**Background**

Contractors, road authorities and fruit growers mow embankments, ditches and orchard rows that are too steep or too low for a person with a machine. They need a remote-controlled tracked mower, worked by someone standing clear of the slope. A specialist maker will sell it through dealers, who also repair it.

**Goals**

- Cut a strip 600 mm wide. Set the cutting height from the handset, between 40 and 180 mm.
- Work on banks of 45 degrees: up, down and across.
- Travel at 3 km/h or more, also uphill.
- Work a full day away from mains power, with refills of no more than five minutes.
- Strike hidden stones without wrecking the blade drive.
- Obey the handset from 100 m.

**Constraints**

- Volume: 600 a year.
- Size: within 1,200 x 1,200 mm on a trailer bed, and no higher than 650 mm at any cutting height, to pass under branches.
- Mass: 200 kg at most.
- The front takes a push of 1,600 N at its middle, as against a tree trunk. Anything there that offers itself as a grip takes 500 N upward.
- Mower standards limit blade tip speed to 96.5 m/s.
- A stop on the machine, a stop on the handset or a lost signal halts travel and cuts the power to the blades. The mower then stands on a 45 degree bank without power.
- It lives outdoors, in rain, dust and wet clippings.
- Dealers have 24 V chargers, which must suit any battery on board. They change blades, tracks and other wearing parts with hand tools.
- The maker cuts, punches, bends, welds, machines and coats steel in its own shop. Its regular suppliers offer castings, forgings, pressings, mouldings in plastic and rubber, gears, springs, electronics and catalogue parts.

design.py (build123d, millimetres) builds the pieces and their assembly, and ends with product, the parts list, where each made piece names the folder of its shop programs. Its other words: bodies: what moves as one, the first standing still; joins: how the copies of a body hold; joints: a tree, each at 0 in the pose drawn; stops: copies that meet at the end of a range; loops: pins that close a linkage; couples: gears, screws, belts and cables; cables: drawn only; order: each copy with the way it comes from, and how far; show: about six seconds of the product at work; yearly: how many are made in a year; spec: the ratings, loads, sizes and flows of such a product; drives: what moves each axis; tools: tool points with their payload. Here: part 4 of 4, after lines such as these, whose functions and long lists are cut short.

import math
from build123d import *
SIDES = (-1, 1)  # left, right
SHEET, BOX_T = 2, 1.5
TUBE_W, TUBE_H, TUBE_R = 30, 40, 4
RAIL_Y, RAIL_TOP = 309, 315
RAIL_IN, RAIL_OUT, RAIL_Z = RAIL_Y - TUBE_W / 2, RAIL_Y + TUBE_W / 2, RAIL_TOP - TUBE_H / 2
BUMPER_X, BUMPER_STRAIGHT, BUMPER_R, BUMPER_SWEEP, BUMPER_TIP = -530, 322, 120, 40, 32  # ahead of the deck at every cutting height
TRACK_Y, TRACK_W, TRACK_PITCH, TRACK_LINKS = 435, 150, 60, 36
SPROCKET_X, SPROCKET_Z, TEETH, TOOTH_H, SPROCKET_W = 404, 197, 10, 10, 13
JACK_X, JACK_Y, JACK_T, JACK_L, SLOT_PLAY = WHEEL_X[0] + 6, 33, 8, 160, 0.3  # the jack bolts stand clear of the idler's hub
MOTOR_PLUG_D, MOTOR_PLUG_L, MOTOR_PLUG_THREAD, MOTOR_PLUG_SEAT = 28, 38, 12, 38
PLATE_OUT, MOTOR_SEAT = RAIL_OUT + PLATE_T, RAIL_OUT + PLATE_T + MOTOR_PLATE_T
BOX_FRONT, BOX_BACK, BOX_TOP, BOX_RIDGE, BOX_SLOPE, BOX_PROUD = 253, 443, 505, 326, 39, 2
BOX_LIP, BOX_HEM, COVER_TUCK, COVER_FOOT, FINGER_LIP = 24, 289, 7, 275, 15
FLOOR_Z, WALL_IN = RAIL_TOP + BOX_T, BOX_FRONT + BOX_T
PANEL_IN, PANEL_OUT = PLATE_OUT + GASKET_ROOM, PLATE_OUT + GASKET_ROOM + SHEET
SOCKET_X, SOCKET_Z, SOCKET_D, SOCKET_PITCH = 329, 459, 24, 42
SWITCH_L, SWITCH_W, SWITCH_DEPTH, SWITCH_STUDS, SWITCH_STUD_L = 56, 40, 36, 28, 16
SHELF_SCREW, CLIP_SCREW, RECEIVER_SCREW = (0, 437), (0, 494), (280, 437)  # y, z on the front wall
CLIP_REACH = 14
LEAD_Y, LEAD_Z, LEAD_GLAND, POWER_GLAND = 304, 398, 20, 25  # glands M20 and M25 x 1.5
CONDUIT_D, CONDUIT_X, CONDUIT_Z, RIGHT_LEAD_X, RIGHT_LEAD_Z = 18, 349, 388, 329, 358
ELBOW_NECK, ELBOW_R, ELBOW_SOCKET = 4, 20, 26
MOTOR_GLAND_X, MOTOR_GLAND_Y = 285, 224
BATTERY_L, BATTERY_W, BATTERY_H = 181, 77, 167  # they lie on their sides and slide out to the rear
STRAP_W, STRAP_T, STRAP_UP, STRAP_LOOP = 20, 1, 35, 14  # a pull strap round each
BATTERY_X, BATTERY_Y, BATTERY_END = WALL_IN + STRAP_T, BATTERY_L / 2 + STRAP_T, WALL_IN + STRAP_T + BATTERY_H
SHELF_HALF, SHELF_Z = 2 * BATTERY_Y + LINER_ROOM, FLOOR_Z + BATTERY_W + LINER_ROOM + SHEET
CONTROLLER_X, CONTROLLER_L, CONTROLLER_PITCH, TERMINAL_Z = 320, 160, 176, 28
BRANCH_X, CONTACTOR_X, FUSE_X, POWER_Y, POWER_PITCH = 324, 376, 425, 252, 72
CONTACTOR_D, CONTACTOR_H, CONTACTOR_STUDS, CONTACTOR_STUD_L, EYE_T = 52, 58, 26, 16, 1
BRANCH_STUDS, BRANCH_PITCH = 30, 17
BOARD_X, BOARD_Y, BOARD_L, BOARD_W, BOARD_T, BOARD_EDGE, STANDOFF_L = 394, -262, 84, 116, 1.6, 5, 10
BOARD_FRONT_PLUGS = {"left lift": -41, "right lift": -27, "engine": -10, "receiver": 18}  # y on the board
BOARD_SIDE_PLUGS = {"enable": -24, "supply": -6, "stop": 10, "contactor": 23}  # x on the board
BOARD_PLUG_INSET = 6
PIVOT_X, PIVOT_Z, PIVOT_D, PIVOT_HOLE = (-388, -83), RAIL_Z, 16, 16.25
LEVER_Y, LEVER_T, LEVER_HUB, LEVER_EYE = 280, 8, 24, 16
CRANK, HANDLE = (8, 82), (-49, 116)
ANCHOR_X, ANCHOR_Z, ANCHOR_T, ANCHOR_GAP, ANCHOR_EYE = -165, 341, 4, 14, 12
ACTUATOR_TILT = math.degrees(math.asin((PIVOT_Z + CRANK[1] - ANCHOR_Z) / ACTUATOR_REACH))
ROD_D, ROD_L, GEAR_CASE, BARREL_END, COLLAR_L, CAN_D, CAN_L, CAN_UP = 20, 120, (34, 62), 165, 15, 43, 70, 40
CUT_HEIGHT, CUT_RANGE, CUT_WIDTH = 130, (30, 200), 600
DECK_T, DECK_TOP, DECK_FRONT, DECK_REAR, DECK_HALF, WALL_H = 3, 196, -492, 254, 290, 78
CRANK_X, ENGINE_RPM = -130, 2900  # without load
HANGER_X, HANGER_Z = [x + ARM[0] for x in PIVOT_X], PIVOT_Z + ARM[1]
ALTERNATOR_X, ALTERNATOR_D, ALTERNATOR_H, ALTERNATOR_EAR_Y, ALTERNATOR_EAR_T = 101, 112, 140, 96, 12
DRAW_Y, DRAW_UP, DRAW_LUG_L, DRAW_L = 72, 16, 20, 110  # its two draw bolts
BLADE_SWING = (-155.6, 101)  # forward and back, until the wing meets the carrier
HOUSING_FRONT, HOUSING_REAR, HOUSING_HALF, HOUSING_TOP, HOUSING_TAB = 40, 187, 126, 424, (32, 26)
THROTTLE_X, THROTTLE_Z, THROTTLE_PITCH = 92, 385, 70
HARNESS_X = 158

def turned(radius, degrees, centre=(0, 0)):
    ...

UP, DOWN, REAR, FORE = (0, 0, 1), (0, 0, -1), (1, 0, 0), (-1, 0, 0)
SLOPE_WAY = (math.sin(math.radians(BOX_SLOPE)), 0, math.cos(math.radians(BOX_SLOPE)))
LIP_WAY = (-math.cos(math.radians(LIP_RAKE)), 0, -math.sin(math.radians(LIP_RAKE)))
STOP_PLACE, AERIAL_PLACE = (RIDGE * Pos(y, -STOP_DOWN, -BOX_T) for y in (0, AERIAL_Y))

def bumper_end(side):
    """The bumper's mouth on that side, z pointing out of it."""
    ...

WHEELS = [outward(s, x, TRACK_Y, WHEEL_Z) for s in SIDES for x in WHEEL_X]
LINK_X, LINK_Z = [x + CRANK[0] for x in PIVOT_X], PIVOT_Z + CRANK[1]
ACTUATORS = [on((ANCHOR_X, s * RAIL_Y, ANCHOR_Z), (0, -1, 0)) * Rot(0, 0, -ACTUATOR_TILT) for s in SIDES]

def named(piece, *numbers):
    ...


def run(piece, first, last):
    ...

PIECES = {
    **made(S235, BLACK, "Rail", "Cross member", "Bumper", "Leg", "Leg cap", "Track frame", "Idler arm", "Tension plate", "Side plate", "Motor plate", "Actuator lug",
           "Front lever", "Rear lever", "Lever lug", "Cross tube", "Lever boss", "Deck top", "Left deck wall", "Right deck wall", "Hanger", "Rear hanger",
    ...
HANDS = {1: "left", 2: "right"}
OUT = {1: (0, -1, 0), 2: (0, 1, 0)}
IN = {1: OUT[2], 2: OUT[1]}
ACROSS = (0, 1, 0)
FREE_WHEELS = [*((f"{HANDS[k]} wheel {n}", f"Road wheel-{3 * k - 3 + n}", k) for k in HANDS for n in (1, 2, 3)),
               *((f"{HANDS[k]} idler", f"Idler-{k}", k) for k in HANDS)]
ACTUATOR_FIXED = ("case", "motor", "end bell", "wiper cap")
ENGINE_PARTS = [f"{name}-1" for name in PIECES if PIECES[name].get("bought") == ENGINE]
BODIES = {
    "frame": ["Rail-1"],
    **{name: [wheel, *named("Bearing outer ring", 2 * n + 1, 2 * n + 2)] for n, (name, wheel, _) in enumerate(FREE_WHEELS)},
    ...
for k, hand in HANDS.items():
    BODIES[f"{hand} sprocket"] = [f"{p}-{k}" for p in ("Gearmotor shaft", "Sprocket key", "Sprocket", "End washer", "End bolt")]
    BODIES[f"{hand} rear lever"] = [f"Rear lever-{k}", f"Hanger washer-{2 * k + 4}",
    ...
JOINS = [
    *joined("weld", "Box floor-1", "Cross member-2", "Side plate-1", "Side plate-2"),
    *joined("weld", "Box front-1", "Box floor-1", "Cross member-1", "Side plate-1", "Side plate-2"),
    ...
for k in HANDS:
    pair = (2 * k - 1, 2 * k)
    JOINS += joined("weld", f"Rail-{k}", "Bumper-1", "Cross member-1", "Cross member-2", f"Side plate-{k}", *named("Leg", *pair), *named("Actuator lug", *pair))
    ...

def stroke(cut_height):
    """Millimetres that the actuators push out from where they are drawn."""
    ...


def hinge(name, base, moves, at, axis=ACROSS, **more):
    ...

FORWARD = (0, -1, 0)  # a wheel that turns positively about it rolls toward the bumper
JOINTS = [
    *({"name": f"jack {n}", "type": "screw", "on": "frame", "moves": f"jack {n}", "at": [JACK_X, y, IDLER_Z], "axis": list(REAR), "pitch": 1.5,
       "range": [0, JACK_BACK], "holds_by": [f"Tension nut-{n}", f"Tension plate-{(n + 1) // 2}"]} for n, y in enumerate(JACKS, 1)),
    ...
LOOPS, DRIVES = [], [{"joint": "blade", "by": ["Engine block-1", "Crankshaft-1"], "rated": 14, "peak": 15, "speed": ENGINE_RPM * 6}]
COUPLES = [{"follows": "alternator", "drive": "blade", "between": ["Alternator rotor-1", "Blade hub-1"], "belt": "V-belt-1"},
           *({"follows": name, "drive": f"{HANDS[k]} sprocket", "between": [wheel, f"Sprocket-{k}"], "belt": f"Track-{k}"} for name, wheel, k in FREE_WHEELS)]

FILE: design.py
for (k, hand), s in zip(HANDS.items(), SIDES):
    push = turned(1, 180 - ACTUATOR_TILT)
    JOINTS += [
        hinge(f"{hand} sprocket", "frame", f"{hand} sprocket", (SPROCKET_X, s * TRACK_Y, SPROCKET_Z), FORWARD),
        hinge(f"{hand} rear lever", "frame", f"{hand} rear lever", (PIVOT_X[1], s * LEVER_Y, PIVOT_Z), FORWARD),
        hinge(f"{hand} tie rod", "front levers", f"{hand} tie rod", (LINK_X[0], s * LEVER_Y, LINK_Z)),
        hinge(f"{hand} actuator", "frame", f"{hand} actuator", (ANCHOR_X, s * RAIL_Y, ANCHOR_Z)),
        {"name": f"{hand} lift", "type": "slide", "on": f"{hand} actuator", "moves": f"{hand} actuator rod", "at": [LINK_X[0], s * RAIL_Y, LINK_Z],
         "axis": [push[0], 0, push[1]], "range": [stroke(h) for h in CUT_RANGE]},
    ]
    LOOPS += [{"between": between, "at": at, "axis": list(ACROSS)} for between, at in (
        ([f"{hand} actuator rod", "front levers"], [LINK_X[0], s * RAIL_Y, LINK_Z]),
        ([f"{hand} tie rod", f"{hand} rear lever"], [LINK_X[1], s * LEVER_Y, LINK_Z]))]
    LOOPS += [{"between": ["deck", f"{hand} rear lever"], "at": [HANGER_X[1], s * LEVER_Y, HANGER_Z], "axis": list(ACROSS), "type": "slot", "along": list(REAR)}]
    # Both actuators hang on the same relays and move as one axis; their "brake" is a self-locking screw
    DRIVES += [{"joint": f"{hand} sprocket", "by": [f"Gearmotor-{k}", f"Gearmotor shaft-{k}"], "rated": 86, "peak": 200, "speed": 560, "brake": True},
               {"joint": f"{hand} lift", "by": [f"Actuator case-{k}", f"Actuator rod-{k}"], "rated": 1500, "peak": 2000, "speed": 8, "brake": True}]


def put(copies, way=None, travel=40, **more):
    return {"put": [copies] if isinstance(copies, str) else copies, **({"from": list(way), "travel": travel} if way else {}), **more}


def group(name, steps, way, travel):
    return [{"group": name, "steps": steps}, put("@" + name, way, travel)]


def against(way):
    return [-v for v in way]


def wheel_steps(n):
    """The axle goes in before the bearing spacer and centres it; the second bearing is pressed home on both its rings."""
    _, wheel, k = FREE_WHEELS[n]
    shaft, spacer = (f"Wheel axle-{n + 1}", f"Wheel spacer-{n + 1}") if n < len(WHEELS) else (f"Idler axle-{k}", f"Idler spacer-{k}")
    rings = [[f"Bearing outer ring-{m}", f"Bearing inner ring-{m}"] for m in (2 * n + 1, 2 * n + 2)]
    return [put(wheel), put(rings[0], IN[k], 50), put(shaft, IN[k], 120), put(f"Bearing spacer-{n + 1}", OUT[k], 80), put(rings[1], OUT[k], 50),
            put(spacer, OUT[k], 50)]


def pinned(pin, ring, keeper, way, travel, *onward):
    return [put(pin, path=[[0, travel * way[1], 0], *onward]), put(ring, path=[[0, -40 * way[1], 0], [0, 0, 250]]), put(keeper, UP, 20)]


FRAME_STEPS = [put("Rail-1"), put(run("Cross member", 1, 2), OUT[2]), put("Rail-2", OUT[2]), put("Bumper-1", FORE, 90), put(run("Actuator lug", 1, 4), UP)]
RUNNING_STEPS, LEVER_STEPS, LINK_STEPS = [], [], []
for k, hand in HANDS.items():
    pair, wheels = (2 * k - 1, 2 * k), range(3 * k - 3, 3 * k)
    FRAME_STEPS += [put(f"Side plate-{k}", OUT[k]), put(f"Motor plate-{k}", OUT[k]), put(named("Leg", *pair), OUT[k]), put(named("Leg cap", *pair), UP),
                    put(f"Track frame-{k}", OUT[k]),
                    *group(f"{hand} tension plate", [put(f"Tension plate-{k}"), put(named("Weld nut", *pair), FORE, 10)], UP, 50),
                    put(named("Idler arm", *pair), UP, 50)]
    RUNNING_STEPS += [put(f"Tube plug-{k}", path=[[14, 0, 0], [0, 0, -40], [70, 0, 0]]), put([f"Gearmotor-{k}", f"Gearmotor shaft-{k}"], OUT[k], 230),
                      put(run("Motor bolt", 4 * k - 3, 4 * k), path=[[0, 240 * IN[k][1], 0], [150, 0, 0]]), put(f"Sprocket key-{k}", REAR, 20),
                      put(f"Motor plug-{k}", FORE, 20), put(f"Sprocket-{k}", OUT[k], 80), put(f"End washer-{k}", OUT[k], 15), put(f"End bolt-{k}", OUT[k])]
    for n in wheels:
        RUNNING_STEPS += group(FREE_WHEELS[n][0], wheel_steps(n), DOWN, 110)
    RUNNING_STEPS += group(f"{hand} idler", wheel_steps(5 + k), FORE, 110)
    inner, outer = ([*named("Axle washer", *(2 * n + end for n in wheels)), f"Idler washer-{2 * k - 2 + end}"] for end in (1, 2))
    from_below = [[0, 32 * IN[k][1], 0], [0, 0, -90]]
    RUNNING_STEPS += [put(outer, OUT[k], 25), put([*named("Axle bolt", *(n + 1 for n in wheels)), f"Idler bolt-{k}"], OUT[k], 180),
                      put(inner, path=from_below), put(named("Axle nut", *(n + 1 for n in wheels), k + 6), path=from_below)]
    for n in pair:
        RUNNING_STEPS += group(f"jack {n}", [put(f"Tension bolt-{n}"), put(f"Tension nut-{n}", FORE, JACK_L)], REAR, JACK_L)
    # The endless track is levered on from the side with its idler back, then tensioned
    RUNNING_STEPS += [put(f"Track-{k}", in_place="wound")]
    LEVER_STEPS += group(f"{hand} rear lever", [put(f"Rear lever-{k}"), put(f"Lever boss-{2 * k}", IN[k]),
                                                put([f"Pivot bush-{2 * k}", f"Hanger bush-{2 * k}"], IN[k])], UP, 120)
    LEVER_STEPS += [put(named("Pivot washer", *(n + 4 for n in pair)), UP, 45), put(named("Pivot washer", *pair), OUT[k], 10),
                    *pinned(named("Pivot pin", *pair), named("Pivot washer", *(n + 8 for n in pair)), named("Pivot split pin", *pair), OUT[k], 95)]
    LINK_STEPS += [put(named("Hanger washer", *pair), UP), *pinned(named("Hanger pin", *pair), named("Hanger washer", *(n + 4 for n in pair)),
                                                                   named("Hanger clip", *pair), OUT[k], 34)]
    LINK_STEPS += group(f"{hand} tie rod", [put(f"Tie rod-{k}"), *(put(f"{p}-{n}", way) for n, way in zip(pair, (FORE, REAR))
                                                                   for p in ("Clevis nut", "Clevis"))], UP, 90)
    LINK_STEPS += [*pinned(f"Clevis pin-{k}", f"Link washer-{k + 2}", f"Link split pin-{k + 2}", OUT[k], 40),
                   put([f"Actuator {p}-{k}" for p in (*ACTUATOR_FIXED, "rod")], UP, 100),
                   *pinned(f"Anchor pin-{k}", f"Link washer-{k + 4}", f"Link split pin-{k + 4}", IN[k], 60, [0, 0, 250]),
                   *pinned(f"Lever pin-{k}", f"Link washer-{k}", f"Link split pin-{k}", OUT[k], 80)]
FRAME_STEPS += group("box floor", [put("Box floor-1"), put(run("Clinch nut", 5, 8), FORE, 10),
                                   put(run("Clinch nut", 9, 18) + run("Standoff", 1, 4), DOWN, 15)], UP, 210)
FRAME_STEPS += [put("Box front-1", UP, 210)]
FRONT_LEVER_STEPS = [put("Cross tube-1"), *(put(f"{p}-{k}", OUT[k], 80) for k in HANDS for p in ("Front lever", "Lever lug")),
                     *(put(f"Lever boss-{2 * k - 1}", IN[k]) for k in HANDS),
                     *(put([f"Pivot bush-{2 * k - 1}", f"Hanger bush-{2 * k - 1}"], IN[k]) for k in HANDS),
                     *(put(f"Cross tube plug-{k}", OUT[k], 20) for k in HANDS)]
BLADE_STEPS = [put("Blade carrier-1"), put(run("Blade", 1, 2), DOWN, 25), put(run("Blade bolt", 1, 2), DOWN, 30), put(run("Blade nut", 1, 2), UP, 20)]
DECK_STEPS = [
    put("Deck top-1"), put("Engine plate-1", DOWN), put("Left deck wall-1", OUT[1]), put("Right deck wall-1", OUT[2]),
    put(run("Cross rib", 1, 2), DOWN, 90), put(run("Long rib", 1, 2), DOWN, 90), put(run("Hanger", 1, 2) + run("Rear hanger", 1, 2), UP),
    *group("housing", [put("Alternator housing-1"), put(run("Clinch nut", 19, 22), DOWN, 10), put(run("Clinch nut", 23, 24), IN[2], 10)], UP, 40),
    put("Toe guard-1", path=[[40, 0, 0], [0, 0, -90]]), *(put(f"Toe guard bolt-{k}", OUT[k], 25) for k in HANDS),
    put(["Alternator-1", "Alternator rotor-1"], UP, 280), put(run("Alternator bolt", 1, 2), DOWN, 60), put(run("Alternator washer", 1, 2), UP, 25),
    put(run("Alternator nut", 1, 2), UP, 25), put(run("Draw nut", 1, 2), path=[[-25, 0, 0], [0, 0, 240]]), put(run("Draw bolt", 1, 2), REAR, DRAW_L + 5),
    put(ENGINE_PARTS, UP, 310), put(run("Engine washer", 1, 3), DOWN, 30), put(run("Engine bolt", 1, 3), DOWN, 35), put("Key-1", REAR, 20),
    put("Blade hub-1", DOWN, 80), put("End washer-3", DOWN, 30), put("End bolt-3", DOWN),
    put("V-belt-1", in_place="wound"),  # the endless belt is slipped on with the alternator forward, then tensioned
    put("Belt guard-1", DOWN, 90), put(run("Guard bolt", 1, 4), DOWN, 25), *group("blade", BLADE_STEPS, DOWN, 50), put(run("Carrier bolt", 1, 4), DOWN, 30),
    put(run("Flap", 1, 6), LIP_WAY, 20), put(run("Flap washer", 1, 12), LIP_WAY, 10), put(run("Flap bolt", 1, 12), LIP_WAY, 30),
    put("Rear skirt-1", REAR, 20), put("Skirt strip-1", REAR, 20), put(run("Skirt bolt", 1, 6), REAR, 30), put(run("Skirt nut", 1, 6), FORE, 13),
    put("Power gland-3", path=[[0, -14, 0], [-40, 0, 0], [0, 0, 70]]), put("Power gland nut-3", OUT[2], 12), put("Throttle-1", OUT[2], 20), put(run("Mounting screw", 9, 10), OUT[2], 40),
    put("Alternator lid-1", path=[[0, 0, 18], [180, 0, 0]]), put(run("Cover screw", 9, 12), UP, 20),
]
UNDER_LIP, UNDER_SLOPE = [[20, 0, 0], [0, 0, -40], [200, 0, 0]], [[0, 0, -15], [150, 0, 0]]
DOWN_SLOPE = turned(BOX_LIP - COVER_TUCK + 2, -BOX_SLOPE)
ELECTRIC_STEPS = [
    put("Lead gland-1", REAR, 20), put("Lead gland nut-1", FORE, 15),
    put(run("Power gland", 1, 2), UP, 20), put(run("Power gland nut", 1, 2), path=[[0, 0, -48], [200, 0, 0]]),
    put(run("Wall screw", 1, 2), FORE, 20), put("Cable clip-1", path=UNDER_LIP), put("Receiver-1", REAR, 200),
    put("Mounting nut-1", path=UNDER_LIP), put("Mounting nut-2", REAR, 200),
    *group("shelf", [put("Controller shelf-1"), put("Clinch nut-25", REAR, 10), put(run("Shelf stud", 1, 4), DOWN, 20), put(run("Shelf liner", 1, 4), DOWN, 90),
                     put("Motor controller-1", UP, 20), put(run("Mounting nut", 3, 4), UP, 20)], REAR, 200),
    put(run("Shelf screw", 1, 2), UP, 20), put("Shelf screw-3", FORE, 20),
    put(["Branch fuses-1", "Earth bar-1"], path=[[0, 0, 20], [150, 0, 0]]), put(named("Mounting screw", 1, 2, 7, 8), UP, 20),
    *group("contactor", [put("Contactor-1"), put("Precharge resistor-1", UP, 20), put("Bypass diode-1", UP, 20), put(run("Terminal nut", 1, 2), UP, 20)], REAR, 150),
    put("Main fuse-1", REAR, 150), put(run("Mounting screw", 3, 6), UP, 20),
    put("Relay board-1", UP, 20), put(run("Board screw", 1, 4), UP, 15),
    put("Charge socket-1", OUT[1]), put(run("Socket screw", 1, 2), OUT[1], 20), put(run("Mounting nut", 7, 8), path=[[0, 40, 0], *UNDER_SLOPE]),
    put("Main switch-1", path=[[0, -35, 0], *UNDER_SLOPE]), put(run("Mounting screw", 11, 12), OUT[2], 20),
    put("Panel gasket-1", OUT[1], 20), put("Access panel-1", OUT[1], 20), put(run("Panel screw", 1, 4), OUT[1], 20), put("Panel gasket-2", OUT[2], 20),
    *group("gland panel", [put("Gland panel-1"), put("Lead gland-2", IN[2], 20), put("Lead gland nut-2", OUT[2], 15), put("Elbow gland-1", OUT[2], 20),
                           put("Power gland nut-4", IN[2], 30)], OUT[2], 40),
    put(run("Panel screw", 5, 8), OUT[2], 20),
    *(step for k in HANDS for step in group(f"battery {k}", [put(f"Battery-{k}"), put(f"Battery strap-{k}", UP, 60)], REAR, 200)),
    *(step for k in HANDS for step in group(f"clamp {k}", [put(f"Battery clamp-{k}"), put(f"Battery pad-{k}", FORE, 10)], UP, 50)),
    put(run("Clamp washer", 1, 2), UP, 20), put(run("Mounting nut", 5, 6), UP, 20),
    {"group": "cover", "steps": [put("Box cover-1"), put(run("Clinch nut", 1, 4), against(SLOPE_WAY), 10), put("Left cover seal-1", OUT[1], 15),
                                 put("Right cover seal-1", OUT[2], 15), put(["Emergency stop button-1", "Aerial-1", *run("Breather", 1, 2)], SLOPE_WAY, 40),
                                 put(["Stop button nut-1", "Aerial nut-1", *run("Power gland nut", 5, 6)], against(SLOPE_WAY), 35)]},
    put("@cover", path=[[DOWN_SLOPE[0], 0, DOWN_SLOPE[1]], [150, 0, 0]]), put(run("Cover screw", 1, 4), SLOPE_WAY, 20), put(run("Cover screw", 5, 8), REAR, 20),
    *(put(f"Bumper plug-{k}", Plane(bumper_end(s)).z_dir, 20) for k, s in zip(HANDS, SIDES)),
]
ORDER = [*FRAME_STEPS, *group("front levers", FRONT_LEVER_STEPS, UP, 140), *LEVER_STEPS, *group("deck", DECK_STEPS, DOWN, 520), *LINK_STEPS, *RUNNING_STEPS,
         *ELECTRIC_STEPS]


def cable(d, colour, *points, body="frame"):
    """Each point is (x, y, z), then the way the cable runs there if that matters, then its body if that is another."""
    through = [[p[4] if len(p) > 4 else body, list(p[:3]), *([list(p[3])] if len(p) > 3 and p[3] else [])] for p in points]
    return {"d": d, "finish": f"{colour} rubber", "through": through}


def plug(name, off=0):
    """The board's sockets are upright and keyed."""
    z = RAIL_TOP + STANDOFF_L + BOARD_T + 4
    if name in BOARD_FRONT_PLUGS:
        return BOARD_X - BOARD_L / 2 + BOARD_PLUG_INSET, BOARD_Y + BOARD_FRONT_PLUGS[name], z, UP
    return BOARD_X + BOARD_SIDE_PLUGS[name] + off, BOARD_Y + BOARD_W / 2 - BOARD_PLUG_INSET, z, UP


def arriving(point):
    return *point[:3], against(point[3])


def post(y, d, way):
    return BATTERY_END - 10 + d / 2, y, FLOOR_Z + BATTERY_W - 16, way


def strip(x, side, leaving=False):
    return CONTROLLER_X + x, side * CONTROLLER_L / 2, SHELF_Z + TERMINAL_Z, (0, side if leaving else -side, 0)


def branch(name, end, way):
    """A stud of the fuse block: end 1 takes the feed, end -1 the load."""
    return BRANCH_X + end * BRANCH_STUDS / 2, POWER_Y + BRANCH_PITCH * {"board": -1, "charge": 0, "engine": 1}[name], FLOOR_Z + 34, way


def earth(name, way):
    return BRANCH_X, BRANCH_PITCH * {"battery": 1, "controller": 0, "others": -1}[name] - POWER_Y, FLOOR_Z + 34, way


def stud(side, way=DOWN):
    return CONTACTOR_X + side * CONTACTOR_STUDS / 2, POWER_Y, FLOOR_Z + CONTACTOR_H + CONTACTOR_STUD_L, way


def switch_stud(side, way):
    return SOCKET_X + side * SWITCH_STUDS / 2, RAIL_OUT - SWITCH_DEPTH - SWITCH_STUD_L, SOCKET_Z, way


def fuse_stud(side, way):
    return FUSE_X, POWER_Y + side * 16, FLOOR_Z + 34, way


def through_wall(y, up=0):
    return [(BOX_MOUTH, y, LEAD_Z + up, FORE), (BOX_FRONT - 7, y, LEAD_Z + up, FORE)]


def through_elbow(up):
    return [(CONDUIT_X, PANEL_OUT - 12, CONDUIT_Z + up, RIGHT), (CONDUIT_X, PANEL_OUT + ELBOW_NECK, CONDUIT_Z + up, RIGHT), (ELBOW_X, ELBOW_Y, CONDUIT_Z + up, FORE)]


def under_cover(place, depth):
    return *(place * Pos(0, 0, -depth)).position, SLOPE_WAY


def actuator_entry(hand, side):
    at = ACTUATORS[side > 0] * Pos(6 - GEAR_CASE[1], CAN_UP + 16, -12)
    return *at.position, (0.2, 0, -1), f"{hand} actuator"


LEFT, RIGHT = OUT[1], OUT[2]
INNER_POST, OUTER_POST, LANE_Z = 14 + STRAP_T, BATTERY_L - 14 + STRAP_T, CLIP_SCREW[1]
FITTING_END, BOX_MOUTH, HOUSING_MOUTH, STUD_Z = PLATE_OUT - 32, WALL_IN + 25, HOUSING_HALF - SHEET - 25, DECK_TOP + ALTERNATOR_H + 12
ELBOW_X, ELBOW_Y = CONDUIT_X - ELBOW_R, PANEL_OUT + ELBOW_NECK + ELBOW_R

# Rails
#   24 V battery: two 12 V 20 Ah blocks in series and a 175 A fuse. From there an 80 A fuse leads to the alternator (28 V, 54 A) and the starter,
#     a 10 A fuse to the charge socket, and the 250 A main switch to all else. All minus leads meet on the earth bar.
#   24 V drive: behind the 250 A contactor, 2 x 49 A rated, 2 x 114 A peak, in 25 mm2, to the motor controller, which drives each track motor,
#     its brake and Hall encoder (one 14 mm cable and plug each) and its own fan. Across the contactor a resistor precharges the controller,
#     and a diode lets braking current back to the battery.
#   24 V board: a 15 A fuse for its lead, 10 A on the board; relays K1 and K2 reverse both actuators (2 x 2.1 A), K3 works the starter's solenoid.
#   24 V armed: behind the stop button and relay K5, 1.8 A, for the coils of K1 to K4 and the contactor, and for the controller's enable and both brakes.
#   5 V: 0.5 A converter on the board, for its processor and the receiver, whose stick channels go on to the motor controller.
# Stop circuit: K5 holds itself in through the stop button and a watchdog. The button, the handset's stop, a lost signal or a hung processor drops it:
#   the brakes close, the contactor opens and K4 earths the ignition. Releasing the button starts nothing; the handset's stop switch must be
#   worked off and on again. Contactor and K4 also have a transistor each, and the processor reads back the button, K5 and the contactor's contact.
# Leads to the cover have a loop
# Leads to motors, actuators, engine, receiver, contactor, enable input and stop button have several cores in one sheath.
# The conduit has 340 mm free between its glands, and bends on 90 mm or more at every cutting height; the right actuator's lead passes outside it.
# The alternator's leads run on through the conduit, but are listed only up to its ends
CABLES = [
    cable(9, "black", post(-INNER_POST, 9, RIGHT), post(INNER_POST, 9, RIGHT)),  # battery link
    cable(9, "red", post(OUTER_POST, 9, RIGHT), fuse_stud(-1, (0.1, 0.7, -0.7))),  # plus to the fuse
    cable(9, "red", fuse_stud(1, UP), (412, 254, 402), (374, 238, 444), switch_stud(1, (-0.3, 1, 0.1))),  # fuse to main switch
    cable(9, "red", switch_stud(-1, LEFT), (326, 240, 434), stud(-1, (0.7, 0.4, -0.6))),  # main switch to contactor
    cable(9, "red", stud(1, (0, -0.6, 0.8)), (376, 200, 422, (-0.3, -1, 0.1)), (351, 120, 428), strip(29, 1)),  # contactor to controller
    cable(9, "black", post(-OUTER_POST, 9, (-0.2, -0.5, 0.8)), (380, -204, 412), (338, -230, 392), earth("battery", DOWN)),  # minus to the earth bar
    cable(9, "black", earth("controller", UP), (328, -238, 418), (344, -180, 438), (349, -118, 429), strip(29, -1)),  # earth bar to controller
    *(cable(14, "black", strip(-30, s, True), (MOTOR_GLAND_X, s * 176, SHELF_Z + TERMINAL_Z, (0, s, 0)), (MOTOR_GLAND_X, s * MOTOR_GLAND_Y, 377, DOWN),
            (MOTOR_GLAND_X, s * MOTOR_GLAND_Y, SPROCKET_Z + 45, DOWN), (SPROCKET_X - MOTOR_PLUG_SEAT - MOTOR_PLUG_L, s * MOTOR_GLAND_Y, SPROCKET_Z, REAR))
      for s in SIDES),  # track motors
    cable(6, "red", fuse_stud(1, (-0.8, 0.6, 0)), (384, 294, 353, FORE), branch("engine", 1, (-0.8, -0.6, 0))),  # fuse to fuse block
    cable(4, "red", branch("engine", 1, LEFT), branch("charge", 1, LEFT)),  # its link
    cable(4, "red", stud(-1, (-0.7, -0.7, 0)), (342, 240, 378), branch("board", 1, DOWN)),  # switched plus to the fuse block
    cable(4, "red", branch("board", -1, UP), (326, 212, 398), (364, 150, 402, LEFT), (364, -130, 402, LEFT), (377, -176, 402), (390, -204, 376),
          arriving(plug("supply", 3.8))),  # board plus
    cable(4, "black", plug("supply", -3.8), (378, -232, 364), (345, -268, 370), earth("others", (-0.6, -0.1, -0.8))),  # board minus
    cable(4, "black", plug("contactor"), (414, -204, 366), (398, -184, 394), (372, -130, 402, RIGHT), (372, 150, 402, RIGHT), (381, 200, 388), (384, 208, 350),
          (CONTACTOR_X + 6, POWER_Y - 25.3, 332, (-0.25, 0.97, 0))),  # contactor coil and auxiliary contact
    cable(4, "grey", plug("enable"), (364, -208, 386), (348, -188, 412), (333, -120, 427), strip(12, -1)),  # enable and brake supply
    cable(4, "black", plug("stop"), (398, -222, 378), (362, -226, 430), (340, -200, 462), (352, -150, 456), (372, -90, 430), (366, -30, 414),
          (*under_cover(STOP_PLACE * Pos(-10, 0, 0), 24)[:3], RIGHT)),  # stop button
    cable(4, "grey", plug("receiver"), (346, -250, 372), (304, -252, 420), (266, -242, 460), (266, -200, LANE_Z, RIGHT), (WALL_IN + CLIP_REACH, -30, LANE_Z, RIGHT),
          (WALL_IN + CLIP_REACH, 10, LANE_Z, RIGHT), (260, 175, LANE_Z, RIGHT), (260, 212, 474), (262, 226, RECEIVER_SCREW[1] + 14, DOWN)),  # receiver to board
    cable(4, "grey", (WALL_IN + 15, 226, 438, REAR), (304, 196, 438), (310, 120, 430), strip(-10, 1)),  # receiver to controller
    cable(3, "black", (WALL_IN + 15, 238, 438, REAR), (300, 226, 452), (340, 196, 464), (366, 176, 448), (340, 150, 446), (346, 170, 418), (378, 162, 411),
          under_cover(AERIAL_PLACE, 10)),  # aerial
    cable(4, "black", (SOCKET_X - 5, -FITTING_END, SOCKET_Z, RIGHT), (324, -274, 430), earth("others", DOWN)),  # charging minus
    cable(4, "red", (SOCKET_X + 5, -FITTING_END, SOCKET_Z, RIGHT), (316, -220, LANE_Z, RIGHT), (316, 170, LANE_Z, RIGHT), (306, 232, 440),
          branch("charge", -1, DOWN)),  # charging plus
    cable(6, "black", plug("left lift"), (340, -305, 380), *through_wall(-LEAD_Y, 2.5), (74, -310, 407), (-21, -310, 420), (-107, -308, 430), (-160, -304, 446),
          (-203, -300, 465), (-229, -297, 446), actuator_entry("left", -1)),
    cable(6, "black", plug("right lift"), (344, -288, 384), (306, -272, 452), (304, -222, LANE_Z, RIGHT), (304, 180, LANE_Z, RIGHT), (292, 250, 474), (282, 272, 420),
          (310, 280, 361, (1, 0.4, -0.3)), (RIGHT_LEAD_X, PANEL_IN - 22, RIGHT_LEAD_Z, RIGHT), (RIGHT_LEAD_X, PANEL_OUT + 4, RIGHT_LEAD_Z, RIGHT),
          (RIGHT_LEAD_X - ELBOW_R, ELBOW_Y, RIGHT_LEAD_Z, FORE), (210, ELBOW_Y, 348, FORE), (56, 334, 376), (-90, 322, 407), (-160, 322, 433), (-195, 322, 441, FORE), (-214, 321, 422, DOWN),
          actuator_entry("right", 1)),
    cable(5, "black", plug("engine"), (346, -280, 366), (312, -300, 392), *through_wall(-LEAD_Y, -3), (74, -310, 400), (-21, -306, 412), (-74, -262, 392),
          (-104, -214, 340), (-84, -204, 290, None, "deck"), (-96, -166, 296, None, "deck"), (CRANK_X + 14, -103, 345, (-0.2, 0.8, 0.6), "deck")),  # ignition and solenoid
    cable(6, "red", branch("engine", -1, (0, -0.2, 1)), (331, 274, 382), *through_elbow(-3.5)),  # alternator plus
    cable(6, "black", earth("others", (-0.4, 0, 0.9)), (298, -262, 440), (291, -212, LANE_Z, RIGHT), (291, 150, LANE_Z, RIGHT), (288, 222, 470), (304, 256, 424),
          (338, 284, 397), *through_elbow(3.5)),  # alternator minus
    cable(CONDUIT_D, "black", (ELBOW_X, ELBOW_Y, CONDUIT_Z, FORE), (ELBOW_X - ELBOW_SOCKET, ELBOW_Y, CONDUIT_Z, FORE), (218, 351, CONDUIT_Z, (-1, -0.25, 0)),
          (142, 253, CONDUIT_Z, LEFT, "deck"), (HARNESS_X, HOUSING_HALF + 6, CONDUIT_Z, LEFT, "deck"), (HARNESS_X, HOUSING_MOUTH, CONDUIT_Z, LEFT, "deck")),  # conduit
    cable(6, "red", (HARNESS_X + 3.5, HOUSING_MOUTH, CONDUIT_Z, LEFT), (140, 48, 386), (ALTERNATOR_X + 20, 22, STUD_Z, DOWN), body="deck"),  # alternator plus
    cable(6, "black", (HARNESS_X - 3.5, HOUSING_MOUTH, CONDUIT_Z, LEFT), (108, 50, 388), (ALTERNATOR_X - 20, 22, STUD_Z, DOWN), body="deck"),  # alternator minus
    cable(6, "black", (ALTERNATOR_X - 20, 22, STUD_Z, FORE), (20, 46, 342), (CRANK_X + 96, 40, 342, FORE), body="deck"),  # engine earth

    cable(6, "red", (ALTERNATOR_X + 20, 22, STUD_Z, LEFT), (84, -66, 348), (CRANK_X + 161, -88, 335, FORE), body="deck"),  # starter plus
    cable(5, "black", (THROTTLE_X - 26, HOUSING_HALF + 18, THROTTLE_Z - 8, FORE), (16, 132, 352), (-16, 30, 306), (-38, -66, 300), (-44, -140, 330),
          (CRANK_X + 62, -154, 376, (-0.6, 0, 0.8)), body="deck"),  # throttle
]


def lift(cut_height):
    return {f"{hand} lift": stroke(cut_height) for hand in HANDS.values()}


product = {
    "name": "Remote-control tracked mower",
    "yearly": 600,
    "pieces": PIECES,
    "bodies": BODIES,
    "joins": JOINS,
    "joints": JOINTS,
    "stops": [{"joint": f"swinging blade {n}", "at": at, "between": [f"Blade-{n}", "Blade carrier-1"]} for n in (1, 2) for at in BLADE_SWING],
    "loops": LOOPS,
    "couples": COUPLES,
    "drives": DRIVES,
    "tools": [{"on": "Blade carrier-1", "at": [CRANK_X, 0, CUT_HEIGHT], "payload_kg": 0}],
    "cables": CABLES,
    "order": ORDER,
    "show": [
        {"move": {**lift(40), "blade": 1080}, "seconds": 1.5},
        {"move": {"left sprocket": 360, "right sprocket": 360, "blade": 3240}, "seconds": 2, "steady": True},
        {"move": {"left sprocket": 180, "right sprocket": 540, "blade": 4320}, "seconds": 1, "steady": True},
        {"move": {**lift(CUT_RANGE[1]), "blade": 5400}, "seconds": 1.5},
    ],
    "spec": {"size": [1076, 1020, None], "grams": 168000, "volts": 24, "watts": 2100, "use": "vehicle, outdoor", "rpm": ENGINE_RPM,
             "loads": [*({"joint": f"{hand} sprocket", "newton_metres": 86} for hand in HANDS.values()),
                       {"on": "Cross tube-1", "newtons": 500, "way": list(UP), "at": [PIVOT_X[0] + HANDLE[0], 0, PIVOT_Z + HANDLE[1]]},
                       {"on": "Bumper-1", "newtons": 1600, "way": list(REAR), "at": [BUMPER_X - TUBE_H / 2, 0, RAIL_TOP - TUBE_W / 2]}]},
}
